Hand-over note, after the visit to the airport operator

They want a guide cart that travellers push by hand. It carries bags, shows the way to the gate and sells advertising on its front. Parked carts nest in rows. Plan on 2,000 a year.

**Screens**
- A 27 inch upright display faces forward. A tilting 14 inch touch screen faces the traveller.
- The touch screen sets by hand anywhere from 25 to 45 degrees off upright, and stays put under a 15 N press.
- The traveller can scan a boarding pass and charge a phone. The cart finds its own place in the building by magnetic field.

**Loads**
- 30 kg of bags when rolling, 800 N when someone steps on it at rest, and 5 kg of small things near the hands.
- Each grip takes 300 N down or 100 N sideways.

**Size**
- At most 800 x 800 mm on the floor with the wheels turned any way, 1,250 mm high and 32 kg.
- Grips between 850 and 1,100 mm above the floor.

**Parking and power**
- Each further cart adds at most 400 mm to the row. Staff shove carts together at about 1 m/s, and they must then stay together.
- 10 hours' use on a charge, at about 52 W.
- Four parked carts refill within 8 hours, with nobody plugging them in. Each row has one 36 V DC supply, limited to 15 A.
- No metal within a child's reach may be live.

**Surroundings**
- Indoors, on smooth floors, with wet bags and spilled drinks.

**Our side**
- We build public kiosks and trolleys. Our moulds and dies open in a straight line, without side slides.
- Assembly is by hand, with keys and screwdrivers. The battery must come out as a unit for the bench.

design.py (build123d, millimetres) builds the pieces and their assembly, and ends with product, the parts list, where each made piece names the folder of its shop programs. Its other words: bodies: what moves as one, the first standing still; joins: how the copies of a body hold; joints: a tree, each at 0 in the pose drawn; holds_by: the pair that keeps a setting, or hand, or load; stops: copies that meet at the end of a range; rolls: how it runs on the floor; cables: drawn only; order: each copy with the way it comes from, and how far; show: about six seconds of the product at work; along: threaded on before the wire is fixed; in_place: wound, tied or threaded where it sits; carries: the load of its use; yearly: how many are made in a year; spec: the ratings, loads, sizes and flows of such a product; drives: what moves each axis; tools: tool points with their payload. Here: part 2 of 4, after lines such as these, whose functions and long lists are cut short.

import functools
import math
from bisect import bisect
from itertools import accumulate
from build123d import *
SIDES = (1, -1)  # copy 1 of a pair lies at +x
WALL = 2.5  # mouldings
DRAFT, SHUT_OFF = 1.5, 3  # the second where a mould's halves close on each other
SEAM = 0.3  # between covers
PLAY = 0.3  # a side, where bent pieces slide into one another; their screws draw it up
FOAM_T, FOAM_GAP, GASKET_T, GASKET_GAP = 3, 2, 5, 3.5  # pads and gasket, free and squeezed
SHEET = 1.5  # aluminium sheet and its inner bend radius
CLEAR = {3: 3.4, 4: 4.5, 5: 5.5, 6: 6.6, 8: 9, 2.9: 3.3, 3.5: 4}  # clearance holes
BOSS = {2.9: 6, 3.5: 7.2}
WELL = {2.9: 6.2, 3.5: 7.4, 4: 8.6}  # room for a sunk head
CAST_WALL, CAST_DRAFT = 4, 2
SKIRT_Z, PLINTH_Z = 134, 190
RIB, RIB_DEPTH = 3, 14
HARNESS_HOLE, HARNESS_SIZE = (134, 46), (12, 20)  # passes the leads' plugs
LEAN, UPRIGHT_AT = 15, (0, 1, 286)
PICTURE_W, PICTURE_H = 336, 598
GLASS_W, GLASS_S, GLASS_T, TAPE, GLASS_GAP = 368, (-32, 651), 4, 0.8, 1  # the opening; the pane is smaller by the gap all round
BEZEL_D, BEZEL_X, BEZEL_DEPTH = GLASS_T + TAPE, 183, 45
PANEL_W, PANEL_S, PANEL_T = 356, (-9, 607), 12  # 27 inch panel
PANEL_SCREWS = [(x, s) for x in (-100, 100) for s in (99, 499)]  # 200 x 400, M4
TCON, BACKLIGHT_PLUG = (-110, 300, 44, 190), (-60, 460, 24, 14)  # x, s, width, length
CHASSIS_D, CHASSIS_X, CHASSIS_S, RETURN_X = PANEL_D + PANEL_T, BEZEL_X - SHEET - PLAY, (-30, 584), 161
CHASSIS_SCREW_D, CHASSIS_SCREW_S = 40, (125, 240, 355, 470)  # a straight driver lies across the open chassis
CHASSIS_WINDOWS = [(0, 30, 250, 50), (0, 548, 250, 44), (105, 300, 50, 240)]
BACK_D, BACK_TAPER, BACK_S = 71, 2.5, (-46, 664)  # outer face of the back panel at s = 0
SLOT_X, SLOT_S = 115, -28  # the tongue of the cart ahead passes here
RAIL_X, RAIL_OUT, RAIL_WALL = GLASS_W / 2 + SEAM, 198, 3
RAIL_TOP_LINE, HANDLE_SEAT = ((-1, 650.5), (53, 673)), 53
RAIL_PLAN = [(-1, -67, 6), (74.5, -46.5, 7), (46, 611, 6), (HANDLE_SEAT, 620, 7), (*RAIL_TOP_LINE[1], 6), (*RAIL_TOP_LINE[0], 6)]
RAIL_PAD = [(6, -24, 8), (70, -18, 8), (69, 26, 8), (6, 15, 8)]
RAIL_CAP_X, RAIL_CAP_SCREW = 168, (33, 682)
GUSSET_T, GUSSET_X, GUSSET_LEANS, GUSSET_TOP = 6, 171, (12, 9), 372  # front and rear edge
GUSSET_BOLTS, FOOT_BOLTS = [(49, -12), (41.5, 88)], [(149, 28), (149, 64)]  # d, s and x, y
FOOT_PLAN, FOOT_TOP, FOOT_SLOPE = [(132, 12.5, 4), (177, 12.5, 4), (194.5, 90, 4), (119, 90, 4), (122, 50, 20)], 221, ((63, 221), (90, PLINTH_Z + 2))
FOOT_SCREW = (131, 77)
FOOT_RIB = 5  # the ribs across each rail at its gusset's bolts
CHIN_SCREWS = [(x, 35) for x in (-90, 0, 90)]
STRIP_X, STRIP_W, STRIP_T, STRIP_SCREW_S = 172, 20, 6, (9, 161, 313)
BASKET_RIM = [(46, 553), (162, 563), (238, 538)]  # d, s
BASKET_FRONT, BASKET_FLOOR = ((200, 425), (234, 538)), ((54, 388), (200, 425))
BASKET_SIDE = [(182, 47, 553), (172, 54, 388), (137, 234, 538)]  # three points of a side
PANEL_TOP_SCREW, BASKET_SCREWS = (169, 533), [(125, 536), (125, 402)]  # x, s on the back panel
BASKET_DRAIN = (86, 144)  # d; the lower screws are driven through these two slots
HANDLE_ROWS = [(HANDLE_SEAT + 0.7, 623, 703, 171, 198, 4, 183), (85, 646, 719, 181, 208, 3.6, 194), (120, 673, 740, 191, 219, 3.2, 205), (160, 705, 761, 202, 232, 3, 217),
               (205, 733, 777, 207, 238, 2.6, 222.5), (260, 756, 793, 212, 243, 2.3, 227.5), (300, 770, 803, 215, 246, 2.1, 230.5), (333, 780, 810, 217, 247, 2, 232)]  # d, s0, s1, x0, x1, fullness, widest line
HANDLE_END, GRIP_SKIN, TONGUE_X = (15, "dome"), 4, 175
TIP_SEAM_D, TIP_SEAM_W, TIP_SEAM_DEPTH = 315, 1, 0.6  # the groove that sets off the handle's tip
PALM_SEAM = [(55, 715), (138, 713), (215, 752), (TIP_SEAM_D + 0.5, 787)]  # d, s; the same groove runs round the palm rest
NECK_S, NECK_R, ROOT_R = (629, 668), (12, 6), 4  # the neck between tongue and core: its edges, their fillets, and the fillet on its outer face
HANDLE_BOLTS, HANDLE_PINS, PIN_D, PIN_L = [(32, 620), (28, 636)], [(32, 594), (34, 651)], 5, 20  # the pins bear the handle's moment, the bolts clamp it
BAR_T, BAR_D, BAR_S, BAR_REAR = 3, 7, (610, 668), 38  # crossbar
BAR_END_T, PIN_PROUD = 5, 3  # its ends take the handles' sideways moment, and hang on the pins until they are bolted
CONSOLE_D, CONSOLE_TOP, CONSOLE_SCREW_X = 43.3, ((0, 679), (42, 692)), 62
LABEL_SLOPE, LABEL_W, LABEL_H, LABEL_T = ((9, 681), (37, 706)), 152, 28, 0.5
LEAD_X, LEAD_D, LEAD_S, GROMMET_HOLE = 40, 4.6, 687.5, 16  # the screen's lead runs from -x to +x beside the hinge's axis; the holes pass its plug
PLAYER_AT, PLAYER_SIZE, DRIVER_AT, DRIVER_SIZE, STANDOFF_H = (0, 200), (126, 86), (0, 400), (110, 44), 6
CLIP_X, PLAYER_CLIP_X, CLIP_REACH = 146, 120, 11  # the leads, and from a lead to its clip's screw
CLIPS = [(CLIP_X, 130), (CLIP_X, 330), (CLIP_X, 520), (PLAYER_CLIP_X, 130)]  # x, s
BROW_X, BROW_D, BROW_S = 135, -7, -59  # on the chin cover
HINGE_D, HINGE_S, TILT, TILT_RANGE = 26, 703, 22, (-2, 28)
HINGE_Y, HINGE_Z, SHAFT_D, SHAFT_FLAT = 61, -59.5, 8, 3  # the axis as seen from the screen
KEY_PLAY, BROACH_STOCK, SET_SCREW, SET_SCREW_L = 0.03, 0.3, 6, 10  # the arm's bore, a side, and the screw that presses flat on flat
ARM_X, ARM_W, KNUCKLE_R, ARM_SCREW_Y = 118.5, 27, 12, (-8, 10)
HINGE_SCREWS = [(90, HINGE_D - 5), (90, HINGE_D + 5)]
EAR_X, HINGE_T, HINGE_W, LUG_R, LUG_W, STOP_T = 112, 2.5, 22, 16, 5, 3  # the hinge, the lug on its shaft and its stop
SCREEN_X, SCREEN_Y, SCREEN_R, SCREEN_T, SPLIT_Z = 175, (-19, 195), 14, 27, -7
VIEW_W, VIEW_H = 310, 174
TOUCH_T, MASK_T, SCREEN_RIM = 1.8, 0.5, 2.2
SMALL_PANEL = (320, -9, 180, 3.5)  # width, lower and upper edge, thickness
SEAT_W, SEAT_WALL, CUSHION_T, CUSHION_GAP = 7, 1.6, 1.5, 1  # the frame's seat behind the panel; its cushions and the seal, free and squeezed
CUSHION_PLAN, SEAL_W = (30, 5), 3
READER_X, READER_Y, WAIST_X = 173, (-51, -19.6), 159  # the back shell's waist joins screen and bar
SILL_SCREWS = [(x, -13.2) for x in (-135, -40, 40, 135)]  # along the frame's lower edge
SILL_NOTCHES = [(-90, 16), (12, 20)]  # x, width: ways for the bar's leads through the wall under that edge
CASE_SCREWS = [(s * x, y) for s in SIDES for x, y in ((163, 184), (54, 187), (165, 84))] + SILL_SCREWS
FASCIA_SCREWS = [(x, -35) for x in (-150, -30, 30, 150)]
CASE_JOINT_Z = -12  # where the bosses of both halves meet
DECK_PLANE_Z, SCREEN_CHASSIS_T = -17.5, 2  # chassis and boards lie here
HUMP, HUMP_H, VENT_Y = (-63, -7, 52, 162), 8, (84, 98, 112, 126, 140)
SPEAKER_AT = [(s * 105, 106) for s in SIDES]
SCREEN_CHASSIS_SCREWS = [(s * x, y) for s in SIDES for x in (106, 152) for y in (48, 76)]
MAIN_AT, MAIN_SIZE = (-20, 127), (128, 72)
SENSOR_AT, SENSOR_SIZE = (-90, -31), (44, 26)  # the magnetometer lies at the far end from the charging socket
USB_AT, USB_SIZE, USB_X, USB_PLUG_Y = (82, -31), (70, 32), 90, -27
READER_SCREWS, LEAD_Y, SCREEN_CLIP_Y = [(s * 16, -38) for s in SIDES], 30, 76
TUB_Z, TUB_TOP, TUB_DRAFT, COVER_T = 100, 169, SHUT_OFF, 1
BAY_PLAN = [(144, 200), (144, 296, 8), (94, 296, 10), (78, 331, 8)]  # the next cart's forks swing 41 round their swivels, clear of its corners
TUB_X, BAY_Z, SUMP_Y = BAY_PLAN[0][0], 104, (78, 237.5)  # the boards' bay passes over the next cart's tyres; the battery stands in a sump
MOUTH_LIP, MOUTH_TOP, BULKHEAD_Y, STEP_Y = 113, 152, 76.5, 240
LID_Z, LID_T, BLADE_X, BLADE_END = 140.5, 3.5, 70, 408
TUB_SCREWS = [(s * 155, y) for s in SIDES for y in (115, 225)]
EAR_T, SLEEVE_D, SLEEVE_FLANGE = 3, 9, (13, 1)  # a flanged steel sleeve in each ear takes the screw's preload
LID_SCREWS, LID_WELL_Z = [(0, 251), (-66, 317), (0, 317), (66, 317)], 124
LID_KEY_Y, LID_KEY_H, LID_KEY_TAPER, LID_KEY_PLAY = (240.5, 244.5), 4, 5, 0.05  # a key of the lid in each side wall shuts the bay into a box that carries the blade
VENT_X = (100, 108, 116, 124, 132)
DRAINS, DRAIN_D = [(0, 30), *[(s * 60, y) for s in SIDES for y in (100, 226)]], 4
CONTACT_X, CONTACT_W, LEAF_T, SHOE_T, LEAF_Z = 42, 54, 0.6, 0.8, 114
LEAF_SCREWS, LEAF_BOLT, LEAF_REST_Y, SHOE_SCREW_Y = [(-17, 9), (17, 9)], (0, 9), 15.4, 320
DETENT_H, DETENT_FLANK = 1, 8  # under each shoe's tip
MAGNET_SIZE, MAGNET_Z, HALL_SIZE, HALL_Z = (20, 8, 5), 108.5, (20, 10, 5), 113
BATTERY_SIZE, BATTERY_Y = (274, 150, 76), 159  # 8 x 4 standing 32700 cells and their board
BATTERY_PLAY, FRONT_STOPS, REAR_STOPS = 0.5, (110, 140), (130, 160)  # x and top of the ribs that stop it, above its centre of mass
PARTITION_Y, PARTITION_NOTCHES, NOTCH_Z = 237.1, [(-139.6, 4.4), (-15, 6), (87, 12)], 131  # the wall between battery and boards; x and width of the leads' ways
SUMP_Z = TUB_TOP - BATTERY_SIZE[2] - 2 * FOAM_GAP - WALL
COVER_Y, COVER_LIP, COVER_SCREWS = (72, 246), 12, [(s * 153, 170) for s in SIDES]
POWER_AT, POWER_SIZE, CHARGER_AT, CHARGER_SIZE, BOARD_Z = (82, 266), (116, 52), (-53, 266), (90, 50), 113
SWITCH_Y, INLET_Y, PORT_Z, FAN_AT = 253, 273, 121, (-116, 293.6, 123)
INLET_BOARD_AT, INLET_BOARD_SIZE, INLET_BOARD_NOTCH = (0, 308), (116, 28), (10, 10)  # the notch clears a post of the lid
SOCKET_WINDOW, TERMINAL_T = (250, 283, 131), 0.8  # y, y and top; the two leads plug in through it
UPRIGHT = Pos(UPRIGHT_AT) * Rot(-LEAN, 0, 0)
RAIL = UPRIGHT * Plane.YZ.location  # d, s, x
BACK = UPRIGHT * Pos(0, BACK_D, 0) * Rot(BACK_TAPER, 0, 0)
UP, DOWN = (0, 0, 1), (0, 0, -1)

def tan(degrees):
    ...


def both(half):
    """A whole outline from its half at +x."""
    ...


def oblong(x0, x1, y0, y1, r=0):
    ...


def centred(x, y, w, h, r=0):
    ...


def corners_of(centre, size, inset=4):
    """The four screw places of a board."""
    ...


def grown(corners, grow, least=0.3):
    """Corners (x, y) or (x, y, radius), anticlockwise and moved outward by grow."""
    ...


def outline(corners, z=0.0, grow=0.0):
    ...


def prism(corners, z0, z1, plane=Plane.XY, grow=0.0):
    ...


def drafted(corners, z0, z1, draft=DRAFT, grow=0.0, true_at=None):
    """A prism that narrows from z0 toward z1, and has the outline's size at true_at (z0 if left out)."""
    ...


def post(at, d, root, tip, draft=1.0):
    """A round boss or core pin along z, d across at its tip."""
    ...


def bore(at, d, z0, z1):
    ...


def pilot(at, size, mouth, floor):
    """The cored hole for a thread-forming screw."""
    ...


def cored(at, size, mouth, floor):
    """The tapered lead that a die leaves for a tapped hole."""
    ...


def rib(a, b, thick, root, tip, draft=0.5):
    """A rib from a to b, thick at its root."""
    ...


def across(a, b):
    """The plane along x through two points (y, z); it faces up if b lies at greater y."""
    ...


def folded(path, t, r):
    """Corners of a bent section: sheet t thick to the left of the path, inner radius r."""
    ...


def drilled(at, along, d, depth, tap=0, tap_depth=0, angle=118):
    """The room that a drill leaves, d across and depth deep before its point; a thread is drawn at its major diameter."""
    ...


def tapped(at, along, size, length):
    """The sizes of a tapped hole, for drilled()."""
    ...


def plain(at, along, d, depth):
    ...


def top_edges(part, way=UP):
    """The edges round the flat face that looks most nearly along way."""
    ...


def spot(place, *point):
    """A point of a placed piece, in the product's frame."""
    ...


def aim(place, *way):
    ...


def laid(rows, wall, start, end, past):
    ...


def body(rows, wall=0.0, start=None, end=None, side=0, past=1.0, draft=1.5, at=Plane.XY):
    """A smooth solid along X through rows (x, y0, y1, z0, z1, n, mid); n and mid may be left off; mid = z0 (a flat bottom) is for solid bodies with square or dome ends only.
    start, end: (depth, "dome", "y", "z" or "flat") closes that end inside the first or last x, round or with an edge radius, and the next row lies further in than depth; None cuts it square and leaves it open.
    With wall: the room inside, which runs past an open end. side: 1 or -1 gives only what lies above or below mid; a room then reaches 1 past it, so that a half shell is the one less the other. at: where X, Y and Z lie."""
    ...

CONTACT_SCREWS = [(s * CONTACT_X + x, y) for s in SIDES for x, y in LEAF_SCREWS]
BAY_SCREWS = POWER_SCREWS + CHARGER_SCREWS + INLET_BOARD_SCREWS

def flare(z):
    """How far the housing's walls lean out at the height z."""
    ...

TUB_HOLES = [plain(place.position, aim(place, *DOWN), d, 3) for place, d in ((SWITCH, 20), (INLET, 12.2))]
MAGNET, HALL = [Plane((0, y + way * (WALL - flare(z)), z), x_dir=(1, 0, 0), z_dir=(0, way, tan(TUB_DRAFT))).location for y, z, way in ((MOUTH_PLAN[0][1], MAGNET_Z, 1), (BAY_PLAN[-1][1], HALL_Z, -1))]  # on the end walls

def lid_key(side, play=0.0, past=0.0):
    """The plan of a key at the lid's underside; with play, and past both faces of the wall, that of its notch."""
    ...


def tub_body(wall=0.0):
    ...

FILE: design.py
@functools.cache
def tub_moulding():
    floor, rear, (long, wide, _) = TUB_Z + WALL, BAY_PLAN[1][1], BATTERY_SIZE
    posts = [*[(p, 2.9, BOARD_Z) for p in BAY_SCREWS], *[(p, 3.5, LID_WELL_Z) for p in LID_SCREWS]]
    with BuildPart() as room:
        add(tub_body(WALL))
        add([post(at, BOSS[size], BAY_Z, z) for at, size, z in posts], mode=Mode.SUBTRACT)
        add([rib((-x, y), (x, y), 3, z, TUB_TOP) for x, y, z in ((92, BULKHEAD_Y, TUB_Z), (TUB_X + 6, PARTITION_Y, BAY_Z))], mode=Mode.SUBTRACT)
        for side in SIDES:  # the battery stands between these
            for (x, top), root, way in ((FRONT_STOPS, BULKHEAD_Y, -1), (REAR_STOPS, PARTITION_Y, 1)):
                add(rib((side * x, root), (side * x, BATTERY_Y + way * (wide / 2 + BATTERY_PLAY)), 2.4, SUMP_Z, top), mode=Mode.SUBTRACT)
            add([rib((side * (long / 2 + BATTERY_PLAY), BATTERY_Y + y), (side * TUB_X, BATTERY_Y + y), 1.8, SUMP_Z, floor) for y in (-50, 50)], mode=Mode.SUBTRACT)
        x, y = INLET_BOARD_AT[0], INLET_BOARD_AT[1] - INLET_BOARD_SIZE[1] / 2
        add([rib((x + dx, y - 1), (x + dx, y + 1.5), 2, BAY_Z, BOARD_Z) for dx in (-35, 0, 35)], mode=Mode.SUBTRACT)  # under the inlet board's front edge
        for x in (CONTACT_X, -CONTACT_X):  # each leaf bends over these
            add([rib((x + s * 4.5, LEAF_REST_Y), (x + s * CONTACT_W / 2, LEAF_REST_Y), 1.8, TUB_Z - 6, LEAF_Z) for s in SIDES], mode=Mode.SUBTRACT)
        add([rib((s * 6, MAGNET.position.Y + MAGNET_SIZE[2] + 0.4), (s * 6, 12), 1.8, TUB_Z - 6, MAGNET_Z + 2) for s in SIDES], mode=Mode.SUBTRACT)  # behind the magnet
        x, y, z = FAN_AT
        for side in SIDES:  # the fan slides down between these
            add(rib((x + side * 16.3, y - 12), (x + side * 16.3, y + 8), 1.8, BAY_Z, z), mode=Mode.SUBTRACT)
        add(rib((x - 17, y - 11.2), (x + 17, y - 11.2), 1.8, BAY_Z, z - 10), mode=Mode.SUBTRACT)
        add([rib((x + dx, y - 11), (x + dx, y + 8), 1.6, BAY_Z, z - 15) for dx in (-8, 8)], mode=Mode.SUBTRACT)
    with BuildPart() as tub:
        add(tub_body())
        add(room.part, mode=Mode.SUBTRACT)
        add(prism([(-20, MOUTH_LIP), (11, MOUTH_LIP), (16, MOUTH_TOP), (COVER_Y[0] + 1.4, MOUTH_TOP), (COVER_Y[0] + 1.9, TUB_TOP + 1), (-20, TUB_TOP + 1)], -170, 170, Plane.YZ), mode=Mode.SUBTRACT)
        add([post(at, BOSS[2.9], floor, LEAF_Z) for at in CONTACT_SCREWS])
        add(prism([(STEP_Y, LID_Z), (350, LID_Z), (350, TUB_TOP + 1), (STEP_Y - 1, TUB_TOP + 1)], -170, 170, Plane.YZ), mode=Mode.SUBTRACT)
        for side in SIDES:
            add([drafted(oblong(side * x - 2, side * x + 2, rear - 3.5, rear + 7), LID_Z + 1, BAY_Z + 6, 1, true_at=BAY_Z + 6) for x in VENT_X], mode=Mode.SUBTRACT)
            add(drafted(oblong(side * CONTACT_X - 28, side * CONTACT_X + 28, 327, 340), LID_Z + 1, LID_Z - SHOE_T - 0.1, 5, true_at=LID_Z - SHOE_T), mode=Mode.SUBTRACT)
            add(drafted(lid_key(side, LID_KEY_PLAY, 2), LID_Z + 1, LID_Z - LID_KEY_H - SEAM, LID_KEY_TAPER, true_at=LID_Z), mode=Mode.SUBTRACT)
            x = side * CONTACT_X
            add(drafted(oblong(x - 5, x + 2, BULKHEAD_Y - 4, BULKHEAD_Y + 4), TUB_TOP + 1, LEAF_Z - 3, 0.6, true_at=LEAF_Z), mode=Mode.SUBTRACT)  # way for the contact's wire
        add([drafted(centred(x, PARTITION_Y, w, 5), TUB_TOP + 1, NOTCH_Z, 1, true_at=NOTCH_Z) for x, w in PARTITION_NOTCHES], mode=Mode.SUBTRACT)
        add(drafted(oblong(TUB_X - 3, TUB_X + 6, *SOCKET_WINDOW[:2]), LID_Z + 1, BOARD_Z, 1, true_at=BOARD_Z), mode=Mode.SUBTRACT)
        add([pilot(at, size, z, BAY_Z + WALL - 0.5) for at, size, z in posts] + [pilot(at, 2.9, LEAF_Z, floor + 1) for at in CONTACT_SCREWS] + [pilot(at, 3.5, TUB_TOP, TUB_TOP - 13) for at in COVER_SCREWS], mode=Mode.SUBTRACT)
        add([bore(at, SLEEVE_D, TUB_TOP - EAR_T, TUB_TOP) for at in TUB_SCREWS], mode=Mode.SUBTRACT)
        add([bore(at, DRAIN_D, SUMP_Z, TUB_Z) for at in DRAINS], mode=Mode.SUBTRACT)
    return tub.part


def make_battery_housing():
    with BuildPart() as tub:
        add(tub_moulding())
        add([drilled(**hole) for hole in TUB_HOLES], mode=Mode.SUBTRACT)
    return tub.part


def make_housing_lid():
    top, grow = LID_Z + LID_T, flare(LID_Z)
    tip_x, tip_y, _ = BAY_PLAN[-1]
    with BuildPart() as lid:
        add(drafted(both([(TUB_X, STEP_Y + grow + SEAM), *BAY_PLAN[1:3], (tip_x, tip_y, 4), (BLADE_X - grow, tip_y + 2, 3), (BLADE_X - grow, BLADE_END - grow, 3)]), LID_Z, top, 3, grow))
        add(rib((-TUB_X, STEP_Y + 2), (TUB_X, STEP_Y + 2), 2.6, top - 1, TUB_TOP, 0.7))
        add(drafted(oblong(-14, 14, 336, BLADE_END - 0.6, 1), top - 1, top + SHOE_T, 3))  # parts the two shoes
        add([rib((x, STEP_Y + 8), (x, 400), 2.4, top - 1, top + 6.5, 1) for x in (-9, 9)])
        add(rib((FAN_AT[0] - 9, FAN_AT[1] - 5), (FAN_AT[0] + 9, FAN_AT[1] - 5), 2, LID_Z + 1, FAN_AT[2] + 15))  # keeps the fan down
        add(rib((TUB_X + 0.6, SOCKET_WINDOW[0] + SEAM), (TUB_X + 0.6, SOCKET_WINDOW[1] - SEAM), 2.2, LID_Z + 1, SOCKET_WINDOW[2]))  # shuts the window above the plugs
        add([drafted(lid_key(side), LID_Z, LID_Z - LID_KEY_H, LID_KEY_TAPER) for side in SIDES])
        for at in LID_SCREWS:
            add(post(at, WELL[3.5] + 4, LID_Z + 1, LID_WELL_Z))
            add([post(at, WELL[3.5], top + 0.1, LID_WELL_Z + WALL), bore(at, CLEAR[3.5], LID_WELL_Z, top)], mode=Mode.SUBTRACT)
        add([post((s * CONTACT_X, SHOE_SCREW_Y), 6.1, top, LID_Z) for s in SIDES], mode=Mode.SUBTRACT)  # the terminal screws' heads keep the shoes on
    return lid.part


def make_contact_leaf():
    """The shoe of the cart ahead presses its crest down; the leaf, the floor under it and the blade share the give."""
    with BuildPart() as leaf:
        add(prism(folded([(3, 0), (17, 0), (56, 32.5), (67, 28)], LEAF_T, 1.5), -CONTACT_W / 2, CONTACT_W / 2, Plane.YZ))
        with Locations(*LEAF_SCREWS, LEAF_BOLT):
            Hole(CLEAR[3] / 2)
    return leaf.part


def make_contact_shoe():
    """The next cart's leaf snaps in behind the step under its tip, and is pulled off it by hand."""
    end, top, low = BLADE_END + 3 * SHOE_T, LID_T + SHOE_T, -SHOE_T - DETENT_H
    path = [(SHOE_SCREW_Y - 7, -SHOE_T), (end - 4 - DETENT_H / tan(DETENT_FLANK), -SHOE_T), (end - 4, low), (end, low), (end, top), (end - 52, top)]
    with BuildPart() as shoe:
        add(prism(folded(path, SHOE_T, 2 * SHOE_T), -CONTACT_W / 2, CONTACT_W / 2, Plane.YZ))
        for side in SIDES:  # its tail passes between the lid's screws
            add(prism(oblong(side * 14, side * 30, SHOE_SCREW_Y - 8, SHOE_SCREW_Y + 7), -2, 1), mode=Mode.SUBTRACT)
        with Locations((0, SHOE_SCREW_Y)):
            Hole(CLEAR[3] / 2)
    return shoe.part


def make_battery_cover():
    """Holds the battery down and sheds water over the housing's walls."""
    (y0, y1), bend, wide = COVER_Y, 2 * COVER_T, TUB_SCREWS[0][0] + 8
    with BuildPart() as cover:
        add(prism(both([(TUB_X + 3, y0 + bend), (wide, TUB_SCREWS[0][1] - 11, 4), (wide, y1 - bend, 4)]), 0, COVER_T))
        add(prism(folded([(y1, -COVER_LIP), (y1, COVER_T), (y0, COVER_T), (y0, -COVER_LIP)], COVER_T, COVER_T), 8 - TUB_X, TUB_X - 8, Plane.YZ))
        for places, d in ((TUB_SCREWS, CLEAR[6]), (COVER_SCREWS, CLEAR[3.5])):
            with Locations(*places):
                Hole(d / 2)
    return cover.part


PAD_PLAN = centred(0, 0, 30, 22, 3)


def make_battery_pad():
    with BuildPart() as pad:
        extrude(Face(outline(PAD_PLAN)), FOAM_T, UP)
    return pad.part


# ---------------------------------------------------------------- upright
def left(piece, plane=Plane.XY):
    with BuildPart() as other:
        add(piece.mirror(plane))
    return other.part


GUSSET_HOLES = [plain((x, y, PLINTH_Z), UP, CLEAR[8], GUSSET_T + 1) for x, y in FOOT_BOLTS]


@functools.cache
def gusset_blank():
    """The upright hangs in the fork at its tip, by its upper bolts, while the lower ones go in."""
    radius, heel, fit = 1.5 * GUSSET_T, 73, 8.4
    knee = PLINTH_Z + radius + GUSSET_T + 1
    front, rear = [lambda z, y=y, lean=lean: y + (z - FOOT_TOP) * tan(lean) for y, lean in zip((21.5, 56), GUSSET_LEANS)]
    fork = Pos(0, *spot(RAIL, *GUSSET_BOLTS[1], 0)[1:]) * Rot(-GUSSET_LEANS[1], 0, 0)
    with BuildPart() as gusset:
        add(prism(folded([(FOOT_BOLTS[0][0] - 8.5, PLINTH_Z), (GUSSET_X, PLINTH_Z), (GUSSET_X, knee)], GUSSET_T, radius), -heel, -front(knee), Plane.XZ))
        add(prism([(front(knee), knee), (heel, knee), (rear(FOOT_TOP - 3), FOOT_TOP - 3, 6), (rear(GUSSET_TOP), GUSSET_TOP, 3), (front(GUSSET_TOP), GUSSET_TOP, 3)], GUSSET_X - GUSSET_T, GUSSET_X, Plane.YZ))
        add([bore(at, fit, GUSSET_X - GUSSET_T, GUSSET_X).moved(RAIL) for at in GUSSET_BOLTS], mode=Mode.SUBTRACT)
        add(prism(both([(fit / 2, 0), (fit / 2, 7), (fit / 2 + 5, 16)]), GUSSET_X - GUSSET_T, GUSSET_X, Plane.YZ).moved(fork), mode=Mode.SUBTRACT)
    return gusset.part


@functools.cache
def make_right_gusset():
    with BuildPart() as gusset:
        add(gusset_blank())
        add([drilled(**hole) for hole in GUSSET_HOLES], mode=Mode.SUBTRACT)
    return gusset.part


def make_left_gusset():
    return left(make_right_gusset(), Plane.YZ)


@functools.cache
def foot_cover_body(wall=0.0):
    with BuildPart() as foot:
        add(drafted(FOOT_PLAN, PLINTH_Z - bool(wall), FOOT_TOP - wall, DRAFT, -wall, PLINTH_Z))
        split(bisect_by=across(*FOOT_SLOPE).offset(-wall), keep=Keep.BOTTOM)
    return foot.part


@functools.cache
def make_right_foot_cover():
    with BuildPart() as room:
        add(foot_cover_body(WALL))
        add(post(FOOT_SCREW, BOSS[3.5], FOOT_TOP, PLINTH_Z), mode=Mode.SUBTRACT)
    with BuildPart() as foot:
        add(foot_cover_body())
        add(room.part, mode=Mode.SUBTRACT)
        add(prism(oblong(GUSSET_X - GUSSET_T - 1, GUSSET_X + 1, 19, 58.5, 1), FOOT_TOP - WALL - 0.5, FOOT_TOP), mode=Mode.SUBTRACT)
        add(prism(centred(*HARNESS_HOLE, *HARNESS_SIZE, 4), FOOT_TOP - WALL - 0.5, FOOT_TOP), mode=Mode.SUBTRACT)
        add(pilot(FOOT_SCREW, 3.5, PLINTH_Z, PLINTH_Z + 12), mode=Mode.SUBTRACT)
    return foot.part


def make_left_foot_cover():
    return left(make_right_foot_cover(), Plane.YZ)


@functools.cache
def rail_body(wall=0.0):
    """The right rail in d, s, x."""
    front_slope = Plane((-1, 0, 191), z_dir=(-7, 0, 11))
    foot_slope = Plane((0, -38, RAIL_OUT), z_dir=(0.3 * tan(LEAN), -0.3, 1))
    with BuildPart() as rail:
        add(drafted(RAIL_PLAN, RAIL_X - bool(wall), RAIL_OUT - wall, CAST_DRAFT + 1, -wall, RAIL_X))
        fillet(top_edges(rail), 4.5 - wall)
        for slope in (front_slope, foot_slope):
            split(bisect_by=slope.offset(-wall), keep=Keep.BOTTOM)
        add(drafted(RAIL_PAD, RAIL_OUT - 3.5 - wall, RAIL_OUT + 3.5 - wall, 35, -0.8 * wall))
    return rail.part


RAIL_THREADS = [*[(at, 8, GUSSET_X + PLAY, 17) for at in GUSSET_BOLTS], *[((CHASSIS_SCREW_D, s), 5, BEZEL_X, 10.3) for s in CHASSIS_SCREW_S], *[(at, 6, BEZEL_X, 10.5) for at in HANDLE_BOLTS]]  # place, thread, face, length
RAIL_BOSSES = [*[(at, 2 * size, size, x) for at, size, x, _ in RAIL_THREADS], *[(at, 11, PIN_D, BEZEL_X) for at in HANDLE_PINS]]  # place, diameter, hole, face
RAIL_HOLES = [*[tapped((*at, x), UP, size, length) for at, size, x, length in RAIL_THREADS], *[plain((*at, BEZEL_X), UP, PIN_D, 11.8) for at in HANDLE_PINS]]


@functools.cache
def rail_casting():
    with BuildPart() as room:  # ribs and bosses
        add(rail_body(RAIL_WALL))
        stations = sorted(at[1] for at, *_ in RAIL_BOSSES)
        for s in stations[:-1] + [(a + b) / 2 for a, b in zip(stations, stations[1:]) if b - a > 90]:
            add(rib((-5, s), (80, s), FOOT_RIB if s <= GUSSET_BOLTS[1][1] else RIB, RAIL_OUT + 3, RAIL_X + 1, CAST_DRAFT), mode=Mode.SUBTRACT)
        add([rib(a, b, 3.2, RAIL_OUT + 3, RAIL_X + 1.5, CAST_DRAFT) for a, b in (GUSSET_BOLTS, (HANDLE_PINS[1], (80, stations[-1])))], mode=Mode.SUBTRACT)
        add([post(at, d, RAIL_OUT + 3, x, CAST_DRAFT) for at, d, _, x in RAIL_BOSSES], mode=Mode.SUBTRACT)
    with BuildPart() as rail:
        add(rail_body())
        add(room.part, mode=Mode.SUBTRACT)
        add([post(at, d, RAIL_X + 1, x, CAST_DRAFT) for at, d, _, x in RAIL_BOSSES])
        chamfer(rail.edges().group_by(Axis.Z)[0], 1)  # leads the gusset in
        add(drafted(oblong(HANDLE_SEAT - ROOT_R - 1.5, HANDLE_SEAT + 3, NECK_S[0] - 1, NECK_S[1] + 8), RAIL_X - 0.5, BEZEL_X + ROOT_R, 5, true_at=BEZEL_X + ROOT_R), mode=Mode.SUBTRACT)  # clears the handle's fillet
        add([cored(at, size, x - 0.1, RAIL_OUT + 0.3 if at[1] < 0 else RAIL_OUT - RAIL_WALL - 0.2) for at, _, size, x in RAIL_BOSSES], mode=Mode.SUBTRACT)
    return rail.part


@functools.cache
def make_right_rail():
    with BuildPart() as rail:
        add(rail_casting())
        add([drilled(**hole) for hole in RAIL_HOLES], mode=Mode.SUBTRACT)
    return rail.part


def make_left_rail():
    return left(make_right_rail())


@functools.cache
def rail_cap_body(wall=0.0):
    with BuildPart() as cap:
        add(drafted([(-0.5, 630), (HANDLE_SEAT - SEAM, 630), (HANDLE_SEAT - SEAM, 705, 10), (-0.5, 679, 9)], RAIL_CAP_X - bool(wall), RAIL_OUT - wall, SHUT_OFF, -wall, RAIL_CAP_X))
        fillet(top_edges(cap).filter_by(lambda e: e.center().Y > 640), 7.5 - wall)
    return cap.part


@functools.cache
def make_right_rail_cap():
    (d0, s0), (d1, s1) = RAIL_TOP_LINE
    with BuildPart() as room:
        add(rail_cap_body(WALL))
        add(post(RAIL_CAP_SCREW, BOSS[3.5], RAIL_OUT, TONGUE_X), mode=Mode.SUBTRACT)
    with BuildPart() as cap:
        add(rail_cap_body())
        add(room.part, mode=Mode.SUBTRACT)
        split(bisect_by=Plane((d0, s0 + 0.9, RAIL_CAP_X), z_dir=(s0 - s1, d1 - d0, 0.9)), keep=Keep.TOP)
        add(pilot(RAIL_CAP_SCREW, 3.5, TONGUE_X, RAIL_OUT - WALL), mode=Mode.SUBTRACT)
    return cap.part


def make_left_rail_cap():
    return left(make_right_rail_cap())


@functools.cache
def handle_body(wall=0.0):
    return body(HANDLE_ROWS, wall, end=HANDLE_END, past=0.8, draft=3)


def handle_parting():
    """All that lies outboard of the handle's widest line: its moulds part there."""
    line = [Vector(row[0], 0, row[6]) for row in laid(HANDLE_ROWS, 0, None, HANDLE_END, 0)]
    corners = [line[-1], Vector(500, 0, line[-1].Z), Vector(500, 0, 400), Vector(-200, 0, 400), Vector(-200, 0, line[0].Z), line[0]]
    rim = Wire([Edge.make_spline(line), *(Edge.make_line(a, b) for a, b in zip(corners, corners[1:]))])
    return Solid.extrude(Face(rim), (0, 1000, 0))


HANDLE_HOLES = [plain((*at, BEZEL_X), DOWN, d, 10) for places, d in ((HANDLE_BOLTS, CLEAR[6]), (HANDLE_PINS, PIN_D)) for at in places]
TONGUE = drafted([(22.5, 586, 6), (41, 586, 6), (41, NECK_S[0], NECK_R[0]), (HANDLE_SEAT + 2, NECK_S[0]), (HANDLE_SEAT + 2, NECK_S[1] + NECK_R[1] + 2), (HANDLE_SEAT - 0.2, NECK_S[1] + NECK_R[1] + 2), (HANDLE_SEAT - 0.2, NECK_S[1], NECK_R[1]),
                  (36, NECK_S[1], 6), (17, 661, 6), (17, 620, 10), (22.5, 609, 10)], BEZEL_X, TONGUE_X, 3)


def root_fillet():
    """Where the neck's outer face meets the shoulder of the core."""
    face, top = HANDLE_SEAT - 0.1, BEZEL_X + ROOT_R + 0.5
    with BuildPart() as blend:
        add(prism([(face - ROOT_R - 1, BEZEL_X - 1), (face - ROOT_R - 1, BEZEL_X), (face, BEZEL_X, ROOT_R), (face + (top - BEZEL_X) * tan(3), top), (face + 2, top), (face + 2, BEZEL_X - 1)], -NECK_S[1], -NECK_S[0], Plane.XZ))
        add(drafted(oblong(30, 70, NECK_S[0] + 0.6, NECK_S[1] - 0.2), BEZEL_X - 1, top + 1, 5), mode=Mode.INTERSECT)
    return blend.part


@functools.cache
def core_forging():
    with BuildPart() as core:
        add(handle_body(GRIP_SKIN))
        for side in SIDES:
            split(bisect_by=Plane((HANDLE_SEAT, 0, BEZEL_X), z_dir=(1, 0, side * tan(3))), keep=Keep.TOP)
        add([TONGUE, root_fillet()])
    return core.part


@functools.cache
def make_right_handle_core():
    with BuildPart() as core:
        add(core_forging())
        add([drilled(**hole) for hole in HANDLE_HOLES], mode=Mode.SUBTRACT)
    return core.part


def make_left_handle_core():
    return left(make_right_handle_core())


@functools.cache
def grip_skin():
    with BuildPart() as seam:
        add(prism(oblong(700, 900, 150, 300), TIP_SEAM_D, TIP_SEAM_D + TIP_SEAM_W, Plane.YZ))
        add(prism(folded(PALM_SEAM, TIP_SEAM_W, 25), 150, 300))
        add(handle_body(TIP_SEAM_DEPTH), mode=Mode.SUBTRACT)
    with BuildPart() as skin:
        add(handle_body())
        add(seam.part, mode=Mode.SUBTRACT)
    return skin.part


@functools.cache
def make_right_grip():
    with BuildPart() as grip:
        add(grip_skin())
        add(handle_body(GRIP_SKIN), mode=Mode.SUBTRACT)
        add(TONGUE, mode=Mode.SUBTRACT)
    return grip.part


def make_left_grip():
    return left(make_right_grip())


def upright_sheet(corners, d0, d1, window=None):
    """A flat piece in x, s between two depths."""
    with BuildPart() as sheet:
        add(prism(corners, -d1, -d0, Plane.XZ))
        if window:
            add(prism(window, -d1, -d0, Plane.XZ), mode=Mode.SUBTRACT)
    return sheet.part


def picture(margin=0.0):
    return oblong(-PICTURE_W / 2 - margin, PICTURE_W / 2 + margin, -margin, PICTURE_H + margin, 1)


GLASS_PLAN = grown(oblong(-GLASS_W / 2, GLASS_W / 2, *GLASS_S, 2), -GLASS_GAP)
TAPE_PLAN, TAPE_WINDOW = oblong(3 - BEZEL_X, BEZEL_X - 3, GLASS_S[0] + 2, GLASS_S[1] - 2, 1), picture(0.5)
GASKET_PLAN, GASKET_WINDOW = oblong(-PANEL_W / 2, PANEL_W / 2, *PANEL_S, 1), picture(2)


def make_front_glass():
    return upright_sheet(GLASS_PLAN, 0, GLASS_T)


def make_glass_tape():
    return upright_sheet(TAPE_PLAN, GLASS_T, BEZEL_D, TAPE_WINDOW)


def make_panel_gasket():
    return upright_sheet(GASKET_PLAN, BEZEL_D + SHEET, BEZEL_D + SHEET + GASKET_T, GASKET_WINDOW)


def make_bezel():
    with BuildPart() as bezel:
        add(prism(folded([(-BEZEL_X, BEZEL_DEPTH), (-BEZEL_X, BEZEL_D), (BEZEL_X, BEZEL_D), (BEZEL_X, BEZEL_DEPTH)], SHEET, SHEET), *GLASS_S))
        add(prism(picture(), -10, 0, Plane.XZ), mode=Mode.SUBTRACT)
        for s0, s1 in ((-60, 105), (535, 680)):  # the flanges are cut back beside gussets and handles
            add(prism(oblong(16, 60, s0, s1, 3), -200, 200, Plane.YZ), mode=Mode.SUBTRACT)
        add([prism_hole((CHASSIS_SCREW_D, s), CLEAR[5]) for s in CHASSIS_SCREW_S], mode=Mode.SUBTRACT)
    return bezel.part


def prism_hole(at, d):
    """A hole through both sides of the upright at d, s."""
    return bore(at, d, -200, 200).moved(Plane.YZ.location)


def back_hole(at, d, d0, d1):
    """A hole along d at x, s."""
    return bore(at, d, -d0, -d1).moved(Plane.XZ.location)


ON_BACK = UPRIGHT.inverse() * BACK
PANEL_NUTS = [(s * x, z) for s in SIDES for x, z in [*[(STRIP_X, z) for z in STRIP_SCREW_S], PANEL_TOP_SCREW]]
BASKET_NUTS = [(s * x, z) for s in SIDES for x, z in BASKET_SCREWS]
PANEL_TOP_SCREWS = PANEL_NUTS[3::4]
BOARD_POSTS = corners_of(PLAYER_AT, PLAYER_SIZE) + corners_of(DRIVER_AT, DRIVER_SIZE)
CLIP_POSTS = [(x + CLIP_REACH, s) for x, s in CLIPS]
CLINCH_HOLE, STANDOFF_HOLE = 5.4, 4.2  # M4 nut, M3 standoff


def make_chassis():
    s0, s1, bend = CHASSIS_S[0] + 2 * SHEET, CHASSIS_S[1], 2 * SHEET
    web = [spot(ON_BACK, 0, -SHEET - bend, s)[1:] for s in (s0, s1)]
    with BuildPart() as side:
        add(prism([(CHASSIS_D + bend, s0), *web, (CHASSIS_D + bend, s1)], CHASSIS_X - SHEET, CHASSIS_X, Plane.YZ))
        add(prism(folded([(CHASSIS_X, -SHEET - bend), (CHASSIS_X, -SHEET), (RETURN_X, -SHEET)], SHEET, SHEET), s0, s1).moved(ON_BACK))
    with BuildPart() as chassis:
        add(prism(folded([(-CHASSIS_X, CHASSIS_D + bend), (-CHASSIS_X, CHASSIS_D), (CHASSIS_X, CHASSIS_D), (CHASSIS_X, CHASSIS_D + bend)], SHEET, SHEET), s0, s1))
        add([side.part, side.part.mirror(Plane.YZ)])
        add(prism(folded([(CHASSIS_D, s0), (CHASSIS_D, CHASSIS_S[0]), (46, CHASSIS_S[0])], SHEET, SHEET), -110, 110, Plane.YZ))
        add([prism_hole((CHASSIS_SCREW_D, s), CLEAR[5]) for s in CHASSIS_SCREW_S] + [prism_hole(at, 19) for at in GUSSET_BOLTS], mode=Mode.SUBTRACT)
        add([back_hole(at, CLINCH_HOLE, -4, 0).moved(ON_BACK) for at in PANEL_NUTS], mode=Mode.SUBTRACT)
        add([bore(at, CLINCH_HOLE, CHASSIS_S[0], s0) for at in CHIN_SCREWS], mode=Mode.SUBTRACT)
        add([back_hole(at, d, CHASSIS_D, CHASSIS_D + SHEET) for places, d in ((PANEL_SCREWS, CLEAR[4]), (BOARD_POSTS + CLIP_POSTS, STANDOFF_HOLE)) for at in places], mode=Mode.SUBTRACT)
        for x, s, w, h in [*CHASSIS_WINDOWS, *[(x, s, w + 6, h + 6) for x, s, w, h in (TCON, BACKLIGHT_PLUG)]]:
            add(prism(centred(x, s, w, h, 5), -CHASSIS_D - SHEET, -CHASSIS_D, Plane.XZ), mode=Mode.SUBTRACT)
    return chassis.part


BAR_X = TONGUE_X - BAR_END_T
BAR_HOLES = [*[plain((s * x, d, BAR_S[1]), DOWN, CLEAR[4], BAR_T + 1) for s in SIDES for x, d in HINGE_SCREWS], *[tapped((s * CONSOLE_SCREW_X, HINGE_D, BAR_S[1]), DOWN, 3, BAR_T + 2) for s in SIDES]]


@functools.cache
def crossbar_blank():
    s0, s1 = BAR_S
    with BuildPart() as bar:
        add(prism(folded([(BAR_REAR, s1), (BAR_D, s1), (BAR_D, s0)], BAR_T, BAR_T), -BAR_X, BAR_X, Plane.YZ))
        add(bore((-LEAD_X, HINGE_D), GROMMET_HOLE, s1 - BAR_T, s1), mode=Mode.SUBTRACT)
    return bar.part


def make_crossbar_end():
    with BuildPart() as plate:
        extrude(Face(outline([(BAR_D, BAR_S[0], 2), (BAR_REAR + 3, BAR_S[0], 2), (BAR_REAR + 3, RAIL_CAP_SCREW[1] + 12, 4), (BAR_D, BAR_S[1] + 9, 4)])), BAR_END_T, UP)
        for places, d in ((HANDLE_BOLTS, CLEAR[6]), ([HANDLE_PINS[1]], PIN_D + 0.6), ([RAIL_CAP_SCREW], CLEAR[3.5])):  # it hangs on the upper pin until it is bolted
            with Locations(*places):
                Hole(d / 2)
    return plate.part


def make_crossbar():
    with BuildPart() as bar:
        add(crossbar_blank())
        add([drilled(**hole) for hole in BAR_HOLES], mode=Mode.SUBTRACT)
    return bar.part


def make_back_panel():
    half = [(SLOT_X, SLOT_S, 3), (SLOT_X, BACK_S[0], 2), (GLASS_W / 2, BACK_S[0], 2), (GLASS_W / 2, 608, 2), (RAIL_CAP_X - SEAM, 622, 2), (RAIL_CAP_X - SEAM, BACK_S[1] + 3, 2)]
    with BuildPart() as panel:
        add(prism(both(half), 0, SHEET, Plane.XZ))
        add([back_hole(at, d, -SHEET, 0) for places, d in ((PANEL_NUTS, CLEAR[4]), (BASKET_NUTS, CLINCH_HOLE)) for at in places], mode=Mode.SUBTRACT)
    return panel.part


STRIP_SCREWS = [(0, s - STRIP_SCREW_S[1]) for s in STRIP_SCREW_S]
STRIP_SEAT = 3  # under the screw heads


@functools.cache
def rub_strip_body(wall=0.0):
    reach = STRIP_SCREWS[-1][1] + 14
    with BuildPart() as strip:
        add(drafted(oblong(-STRIP_W / 2, STRIP_W / 2, -reach, reach, 6), -bool(wall), STRIP_T - wall, 5, -wall, 0))
        if not wall:
            fillet(top_edges(strip), 2)
            add([post(at, WELL[4], STRIP_T + 1, STRIP_SEAT, 2) for at in STRIP_SCREWS], mode=Mode.SUBTRACT)
    return strip.part


def make_rub_strip():
    with BuildPart() as room:
        add(rub_strip_body(WALL))
        add([post(at, WELL[4] + 3, STRIP_T, -2, 2) for at in STRIP_SCREWS], mode=Mode.SUBTRACT)
    with BuildPart() as strip:
        add(rub_strip_body())
        add(room.part, mode=Mode.SUBTRACT)
        add([bore(at, CLEAR[4], 0, STRIP_T) for at in STRIP_SCREWS], mode=Mode.SUBTRACT)
    return strip.part


BASKET_LIP, BASKET_LIP_T = 5, 4

BASKET_HOLES = [plain(spot(ON_BACK, x, 0, s), aim(ON_BACK, 0, 1, 0), d, WALL + 0.5) for places, d in ((BASKET_NUTS, CLEAR[4]), (PANEL_TOP_SCREWS, WELL[4])) for x, s in places]


def under_rim(drop=0.0):
    """All that lies under the basket's rim."""
    (d0, s0), (d1, s1), (d2, s2) = [(d, s - drop) for d, s in BASKET_RIM]
    return prism([(0, 340), (300, 340), (300, s2), (d2, s2), (d1, s1, 60 - drop), (0, s0 - d0 * (s1 - s0) / (d1 - d0))], -240, 240, Plane.YZ)


@functools.cache
def basket_body(wall=0.0):
    a, b, c = map(Vector, BASKET_SIDE)
    side = (c - a).cross(b - a) * -1
    with BuildPart() as basket:
        add(prism(oblong(-220, 220, 0, 290), 360, 580))
        split(bisect_by=Plane(ON_BACK * Plane.XZ.location).offset(-max(wall, 0)), keep=Keep.BOTTOM)
        for plane in (across(*BASKET_FRONT[::-1]), across(*BASKET_FLOOR[::-1]), *[Plane((s * a.X, a.Y, a.Z), z_dir=(s * side.X, side.Y, side.Z)) for s in SIDES]):
            split(bisect_by=plane.offset(-wall), keep=Keep.BOTTOM)
        fillet(basket.edges().filter_by(lambda e: e.center().Z < 575), 6 - max(wall, 0))
    return basket.part


@functools.cache
def basket_skin():
    with BuildPart() as lip:
        add(basket_body(-BASKET_LIP))
        add(under_rim(BASKET_LIP_T), mode=Mode.SUBTRACT)
    with BuildPart() as skin:
        add([basket_body(), lip.part])
        add(under_rim(), mode=Mode.INTERSECT)
        split(bisect_by=Plane((0, *BASKET_RIM[2]), z_dir=(0, 1, -tan(1))), keep=Keep.BOTTOM)
    return skin.part


@functools.cache
def basket_moulding():
    with BuildPart() as basket:
        add(basket_skin())
        add(basket_body(WALL), mode=Mode.SUBTRACT)
        add([drafted(oblong(x - WELL[4] / 2, x + WELL[4] / 2, *BASKET_DRAIN, 3), 420, 390, SHUT_OFF, true_at=390) for x, _ in BASKET_NUTS[1::2]], mode=Mode.SUBTRACT)
    return basket.part


def make_basket():
    with BuildPart() as basket:
        add(basket_moulding())
        add([drilled(**hole) for hole in BASKET_HOLES], mode=Mode.SUBTRACT)
    return basket.part


CHIN_SEAT = CHASSIS_S[0] - WALL


@functools.cache
def chin_cover_body(wall=0.0):
    top = CHASSIS_S[0] + bool(wall)
    with BuildPart() as chin:
        add(drafted(oblong(-SLOT_X - 2, SLOT_X + 2, 2, BACK_D - 2, 4), top, -70, DRAFT, -wall, CHASSIS_S[0]))
        split(bisect_by=across((BACK_D, -35), (0, -60)).offset(-wall), keep=Keep.BOTTOM)
        with BuildPart() as front:
            add(drafted(oblong(-GLASS_W / 2, GLASS_W / 2, 0, 24, 3), top, -75, DRAFT, -wall, CHASSIS_S[0]))
            split(bisect_by=across((24, -66.5 + 24 * tan(LEAN)), (0, -66.5)).offset(-wall), keep=Keep.BOTTOM)
            add(drafted(oblong(wall - SLOT_X - 2.5, SLOT_X + 2.5 - wall, -20, 40), -80, -58 + wall, 10, 2 * wall, -58), mode=Mode.SUBTRACT)
        if not wall:
            add(drafted(oblong(-BROW_X, BROW_X, BROW_D, 20, 5), top, BROW_S, 1))
            add(drafted(oblong(4 - BROW_X, BROW_X - 4, BROW_D + 2.7, 0.7, 1), BROW_S, GLASS_S[0] - SEAM - WALL, 1), mode=Mode.SUBTRACT)  # the brow is cored from below
            add([post(at, WELL[4], -70, CHIN_SEAT) for at in CHIN_SCREWS], mode=Mode.SUBTRACT)
    return chin.part


def make_chin_cover():
    with BuildPart() as room:
        add(chin_cover_body(WALL))
        add([post(at, WELL[4] + 4, -70, CHASSIS_S[0] + 2) for at in CHIN_SCREWS], mode=Mode.SUBTRACT)
    with BuildPart() as chin:
        add(chin_cover_body())
        add(room.part, mode=Mode.SUBTRACT)
        add(prism([(-20, GLASS_S[0] - SEAM), (27, GLASS_S[0] - SEAM), (27.5, CHASSIS_S[0] + 1), (-20, CHASSIS_S[0] + 1)], -200, 200, Plane.YZ), mode=Mode.SUBTRACT)
        add([bore(at, CLEAR[4], CHIN_SEAT, CHASSIS_S[0]) for at in CHIN_SCREWS], mode=Mode.SUBTRACT)
    return chin.part


CONSOLE_S = GLASS_S[1] + SEAM
CONSOLE_SCREWS = [(s * CONSOLE_SCREW_X, HINGE_D) for s in SIDES]
LABEL = across(*LABEL_SLOPE).location * Pos(0, 20, 0)


@functools.cache
def console_body(wall=0.0):
    with BuildPart() as block:
        add(prism([(5, 671), (41.3, 671), (41, 686), (34.5, 713.5, 6), (18, 713.5, 6)], 70, ARM_X, Plane.YZ, -wall))
        split(bisect_by=Plane((80 + 1.1 * wall, 0, 684), z_dir=(-30, 0, 12)), keep=Keep.BOTTOM)
        split(bisect_by=Plane((ARM_X - SEAM - wall, 0, HINGE_S - KNUCKLE_R), z_dir=(1, 0, tan(SHUT_OFF))), keep=Keep.BOTTOM)
    with BuildPart() as console:
        add(drafted(oblong(-180 - 2 * wall, 180 + 2 * wall, 0, CONSOLE_D), CONSOLE_S - bool(wall), 700, SHUT_OFF, -wall, CONSOLE_S))
        split(bisect_by=across(*CONSOLE_TOP).offset(-wall), keep=Keep.BOTTOM)
        fillet(top_edges(console).filter_by(Axis.X), 4 - wall)
        add(prism([(6, 673), (39, 673), (40.5, 686), (LABEL_SLOPE[1][0] + 1.1, LABEL_SLOPE[1][1] + 1, 3), LABEL_SLOPE[0]], -96, 96, Plane.YZ, -wall))
        add([block.part, block.part.mirror(Plane.YZ)])
        if not wall:
            add([post(at, WELL[4], 710, BAR_S[1] + WALL) for at in CONSOLE_SCREWS], mode=Mode.SUBTRACT)
    return console.part


def make_console():
    with BuildPart() as room:
        add(console_body(WALL))
        add([post(at, WELL[4] + 4, 710, BAR_S[1]) for at in CONSOLE_SCREWS], mode=Mode.SUBTRACT)
    with BuildPart() as console:
        add(console_body())
        add(room.part, mode=Mode.SUBTRACT)
        for side in SIDES:
            split(bisect_by=Plane((side * (RAIL_CAP_X - SEAM), 0, 692), z_dir=(side, 0, -tan(1))), keep=Keep.BOTTOM)
            add(drafted(oblong(side * (ARM_X - 8), side * (ARM_X + 21), HINGE_D - 4.5, HINGE_D + 4.5), 675, HINGE_S + 4.6, 1, true_at=HINGE_S), mode=Mode.SUBTRACT)  # the hinge's shaft passes here
        add(prism([(36, CONSOLE_S - 1), (50, CONSOLE_S - 1), (50, BAR_S[1] + SEAM), (36.5, BAR_S[1] + SEAM)], -200, 200, Plane.YZ), mode=Mode.SUBTRACT)
        add(drafted(oblong(LEAD_X - 14, LEAD_X + 6, 34, 50), 660, 698, 1, true_at=698), mode=Mode.SUBTRACT)  # the screen's lead swings in here
        add([bore(at, CLEAR[3.5], BAR_S[1], BAR_S[1] + WALL) for at in CONSOLE_SCREWS], mode=Mode.SUBTRACT)
    return console.part


def make_label_plate():
    with BuildPart() as plate:
        with BuildSketch():
            RectangleRounded(LABEL_W, LABEL_H, 2)
        extrude(amount=LABEL_T)
    return plate.part


# ---------------------------------------------------------------- top screen
ARM_END = DECK_PLANE_Z - HINGE_Z
ARM_HOLES = [*[tapped((ARM_END, y, ARM_W / 2), (-1, 0, 0), 4, 10) for y in ARM_SCREW_Y], plain((ARM_END, 0, ARM_W / 2), (-1, 0, 0), CLEAR[SET_SCREW], 24),
             {**tapped((ARM_END - 24, 0, ARM_W / 2), (-1, 0, 0), SET_SCREW, ARM_END - 25), "depth": ARM_END - 24.5}]  # the drill stops short of the flat


def make_tilt_stop():
    foot, face, swing = BAR_S[1] + HINGE_T - HINGE_S, EAR_X - 0.2, (TILT_RANGE[1] - TILT_RANGE[0]) / 2
    flank = [spot(Rot(0, 0, swing), LUG_W / 2, -r)[:2] for r in (LUG_R + 0.4, 9)]
    with BuildPart() as stop:
        add(prism(folded([(HINGE_SCREWS[0][0] - 6, foot), (face, foot), (face, -11)], STOP_T, 1.5 * STOP_T), -HINGE_W / 2, HINGE_W / 2, Plane.XZ))
        add(prism(both([(2.5, -LUG_R - 0.8), *flank]), face - STOP_T, face, Plane.YZ), mode=Mode.SUBTRACT)  # the lug swings between its flanks
        with Locations(*[(x, d - HINGE_D, foot) for x, d in HINGE_SCREWS]):
            Hole(CLEAR[4] / 2)
    return stop.part


def keyed_bore(stock=0.0):
    """The flat lies opposite the set screw, whose 5 kN keep the shaft's flat on it up to 13 N m, friction apart."""
    with BuildSketch() as key:
        Circle(SHAFT_D / 2 + KEY_PLAY - stock)
        with Locations((stock - SHAFT_FLAT, 0)):
            Rectangle(4, 10, align=(Align.MAX, Align.CENTER), mode=Mode.SUBTRACT)
    return key.sketch


def arm_section(stock=0.0):
    """Outline and bore of the arm, with stock for the broach as extruded; x points at the screen."""
    shoulder = -SCREEN_T - HINGE_Z - SEAM
    with BuildSketch() as section:
        Circle(KNUCKLE_R)
        with Locations((shoulder - 0.5, 1)):
            Rectangle(1, 33)
        make_hull()
        with Locations((ARM_END - 5, 1)):
            Rectangle(10, 28)
        add(keyed_bore(stock), mode=Mode.SUBTRACT)
    return section.sketch


def make_screen_arm():
    with BuildPart() as arm:
        extrude(arm_section(), ARM_W)
        add([drilled(**hole) for hole in ARM_HOLES], mode=Mode.SUBTRACT)
    return arm.part


SCREEN_PLAN = oblong(-SCREEN_X, SCREEN_X, *SCREEN_Y, SCREEN_R)
READER_PLAN = oblong(-READER_X, READER_X, *READER_Y, 15)
LEDGE_Z = -TOUCH_T - MASK_T
MASK_PLAN, MASK_WINDOW = grown(SCREEN_PLAN, -SCREEN_RIM - 0.6), oblong(-VIEW_W / 2, VIEW_W / 2, 0, VIEW_H, 0.5)
FLEX_X, FLEX_Y = -64, SMALL_PANEL[1] - 0.5  # the touch glass's flex passes under the panel's edge
MASK_SLOT = centred(FLEX_X, FLEX_Y, 16, 3, 0.5)
PANEL_SEAT_Z, SEAL_Z = LEDGE_Z - SMALL_PANEL[3] - CUSHION_GAP, SPLIT_Z - CUSHION_GAP
SILL_Y, SILL_X = SMALL_PANEL[1] - 1 - SEAT_WALL / 2, WAIST_X - WALL - 0.5  # the wall under the frame's lower edge
CUSHION_INSET = SEAT_W / 2
CUSHIONS = [*[Pos(x, y) for x in (-110, 0, 110) for y in (SMALL_PANEL[1] + CUSHION_INSET, SMALL_PANEL[2] - CUSHION_INSET)], *[Pos(s * (SMALL_PANEL[0] / 2 - CUSHION_INSET), VIEW_H / 2) * Rot(0, 0, 90) for s in SIDES]]
SEAL_PLAN = oblong(0.2 - WAIST_X, WAIST_X - 0.2, READER_Y[1], READER_Y[1] + SEAL_W)


def small_panel(grow=0.0):
    w, y0, y1, _ = SMALL_PANEL
    return oblong(-w / 2 - grow, w / 2 + grow, y0 - grow, y1 + grow, 0.5 + grow)


@functools.cache
def screen_frame_body():
    with BuildPart() as frame:
        add(drafted(SCREEN_PLAN, SPLIT_Z, SEAM, 2))
        fillet(top_edges(frame), 0.8)
        add(drafted(SCREEN_PLAN, 1, LEDGE_Z, 2, -SCREEN_RIM, LEDGE_Z), mode=Mode.SUBTRACT)
        add(drafted(small_panel(1), 0, PANEL_SEAT_Z, 1, true_at=PANEL_SEAT_Z), mode=Mode.SUBTRACT)
    return frame.part


def make_screen_frame():
    """A tray: the glass is taped to its ledge, and the panel lies on cushions in its seat."""
    back = PANEL_SEAT_Z - 1.8
    with BuildPart() as frame:
        add(screen_frame_body())
        add(drafted(SCREEN_PLAN, SPLIT_Z - 1, LEDGE_Z - 2.4, 2, -SCREEN_RIM, SPLIT_Z), mode=Mode.SUBTRACT)
        add(drafted(small_panel(1 + SEAT_WALL), LEDGE_Z - 1, back, 1, true_at=back))
        add(rib((-SILL_X, SILL_Y), (SILL_X, SILL_Y), SEAT_WALL - 0.1, back + 0.5, CASE_JOINT_Z))  # stands on the back's wall
        add([post(at, BOSS[2.9], LEDGE_Z - 1, CASE_JOINT_Z) for at in CASE_SCREWS])
        add([rib((x, SCREEN_Y[0] + 1), (x, y), 4, LEDGE_Z - 1, SPLIT_Z) for x, y in SILL_SCREWS])
        add([pilot(at, 2.9, CASE_JOINT_Z, LEDGE_Z - 1.5) for at in CASE_SCREWS], mode=Mode.SUBTRACT)
        add(drafted(small_panel(1), 0, PANEL_SEAT_Z, 1, true_at=PANEL_SEAT_Z), mode=Mode.SUBTRACT)
        add([prism(grown(small_panel(), -SEAT_W, 2), back, PANEL_SEAT_Z), prism(oblong(FLEX_X - 9, FLEX_X + 9, SMALL_PANEL[1] - 1, SMALL_PANEL[1] + SEAT_W + 1), back, PANEL_SEAT_Z)], mode=Mode.SUBTRACT)
    return frame.part


def make_display_cushion():
    with BuildPart() as cushion:
        extrude(Face(outline(centred(0, 0, *CUSHION_PLAN, 1))), CUSHION_T, UP)
    return cushion.part


def make_screen_seal():
    """Lies on the fascia's lip, under the frame's lower rim; what runs into the seam leaves at its two ends, outside the case."""
    with BuildPart() as seal:
        extrude(Face(outline(SEAL_PLAN)), CUSHION_T, UP)
    return seal.part


def make_screen_mask():
    with BuildPart() as mask:
        extrude(Face(outline(MASK_PLAN), [outline(MASK_WINDOW), outline(MASK_SLOT)]), MASK_T, UP)
    return mask.part


@functools.cache
def reader_fascia_body(wall=0.0):
    with BuildPart() as fascia:
        add(drafted(READER_PLAN, SPLIT_Z - bool(wall), -wall, 2, -wall, SPLIT_Z))
        fillet(top_edges(fascia), 3 - wall)
    return fascia.part


def fascia_lip():
    """Laps under the screen frame, so that the seam between them is a gutter."""
    with BuildPart() as lip:
        add(drafted(oblong(-SILL_X, SILL_X, READER_Y[1] - SCREEN_RIM, READER_Y[1] + SEAL_W), SPLIT_Z, SEAL_Z - 2, SHUT_OFF))
        add(prism(oblong(-WAIST_X, WAIST_X, READER_Y[1], 0), SEAL_Z, SPLIT_Z), mode=Mode.SUBTRACT)
    return lip.part


def make_reader_fascia():
    with BuildPart() as fascia:
        add(reader_fascia_body())
        add(reader_fascia_body(SCREEN_RIM), mode=Mode.SUBTRACT)
        add(fascia_lip())
        add([post(at, BOSS[2.9], -1, CASE_JOINT_Z) for at in FASCIA_SCREWS])
        add([pilot(at, 2.9, CASE_JOINT_Z, -SCREEN_RIM) for at in FASCIA_SCREWS], mode=Mode.SUBTRACT)
    return fascia.part


MAIN_SCREWS = corners_of(MAIN_AT, MAIN_SIZE)
SENSOR_SCREWS, USB_SCREWS = [[(x + s * (size[0] / 2 - 4), y - 5) for s in SIDES] for (x, y), size in ((SENSOR_AT, SENSOR_SIZE), (USB_AT, USB_SIZE))]
SCREEN_CLIP_SCREW = (CLIP_REACH - LEAD_X, SCREEN_CLIP_Y)


@functools.cache
def screen_back_body(wall=0.0):
    front, back = SPLIT_Z + bool(wall), wall - SCREEN_T
    with BuildPart() as shell:
        for plan in (SCREEN_PLAN, READER_PLAN, oblong(-WAIST_X, WAIST_X, -42, 0, 6)):
            with BuildPart() as lobe:
                add(drafted(plan, front, back, 5, -wall, SPLIT_Z))
                fillet(top_edges(lobe, DOWN), 4 - wall)
        add(drafted(oblong(*HUMP, 4), back + 1, back - HUMP_H, 8, -wall, back))
        if not wall:
            add([post(at, WELL[2.9], -SCREEN_T - 1, CASE_JOINT_Z - 2) for at in CASE_SCREWS + FASCIA_SCREWS], mode=Mode.SUBTRACT)
            add([rib((x, 40), (x, 176), 1.6, -SCREEN_T - 0.4, 0.4 - SCREEN_T, 25) for x in (12, 75)], mode=Mode.SUBTRACT)
    return shell.part


def make_screen_back():
    floor = WALL - SCREEN_T
    posts = SCREEN_CHASSIS_SCREWS + MAIN_SCREWS + SENSOR_SCREWS + USB_SCREWS + READER_SCREWS
    with BuildPart() as room:
        add(screen_back_body(WALL))
        add([post(at, WELL[2.9] + 3.6, -SCREEN_T, CASE_JOINT_Z) for at in CASE_SCREWS + FASCIA_SCREWS], mode=Mode.SUBTRACT)
        add([post(at, BOSS[2.9], -SCREEN_T, DECK_PLANE_Z) for at in posts], mode=Mode.SUBTRACT)
        add(post((-LEAD_X, LEAD_Y), GROMMET_HOLE + 6, -SCREEN_T, BAR_T - SCREEN_T, 10), mode=Mode.SUBTRACT)  # as thick as the grommet's groove
        with BuildPart(mode=Mode.SUBTRACT):  # the wall under the frame's lower edge
            add(rib((-SCREEN_X, SILL_Y), (SCREEN_X, SILL_Y), SEAT_WALL, -SCREEN_T + 1, CASE_JOINT_Z))
            add([drafted(centred(x, SILL_Y, w, 6), CASE_JOINT_Z + 1, DECK_PLANE_Z, 5) for x, w in SILL_NOTCHES], mode=Mode.SUBTRACT)
        for at in SPEAKER_AT:  # seats
            add(post(at, 31.4, -SCREEN_T, floor + 2.5, 2) - post(at, 28.3, floor + 3, -SCREEN_T, 2), mode=Mode.SUBTRACT)
    with BuildPart() as shell:
        add(screen_back_body())
        add(room.part, mode=Mode.SUBTRACT)
        add([bore(at, CLEAR[2.9], CASE_JOINT_Z - 2, CASE_JOINT_Z) for at in CASE_SCREWS + FASCIA_SCREWS], mode=Mode.SUBTRACT)
        add([pilot(at, 2.9, DECK_PLANE_Z, floor - 0.3) for at in posts], mode=Mode.SUBTRACT)
        windows = [centred(*at, 20, 6, 1) for at in SPEAKER_AT] + [centred(s * (ARM_X + ARM_W / 2), HINGE_Y + 1, ARM_W + 1, 29, 0.5) for s in SIDES]
        add([prism(window, -SCREEN_T, floor) for window in windows] + [bore((-LEAD_X, LEAD_Y), GROMMET_HOLE, -SCREEN_T, BAR_T - SCREEN_T)], mode=Mode.SUBTRACT)
        add([prism(centred((HUMP[0] + HUMP[1]) / 2, y, 44, 2.4, 1), -SCREEN_T - HUMP_H, floor - HUMP_H) for y in VENT_Y], mode=Mode.SUBTRACT)
        add(drafted(grown(SEAL_PLAN, 0.3), SPLIT_Z + 1, SEAL_Z, 3, true_at=SEAL_Z), mode=Mode.SUBTRACT)  # the seal's ends lie in the side walls
        for x, w, z in ((0, 22, -21), (USB_X, 16, DECK_PLANE_Z + 1)):  # code reader and USB-A socket look down
            add(drafted(centred(x, READER_Y[0], w, 9), SPLIT_Z + 1, z, 3, true_at=z), mode=Mode.SUBTRACT)
    return shell.part


ARM_SCREWS = [(s * (ARM_X + ARM_W / 2), HINGE_Y + y) for s in SIDES for y in ARM_SCREW_Y]
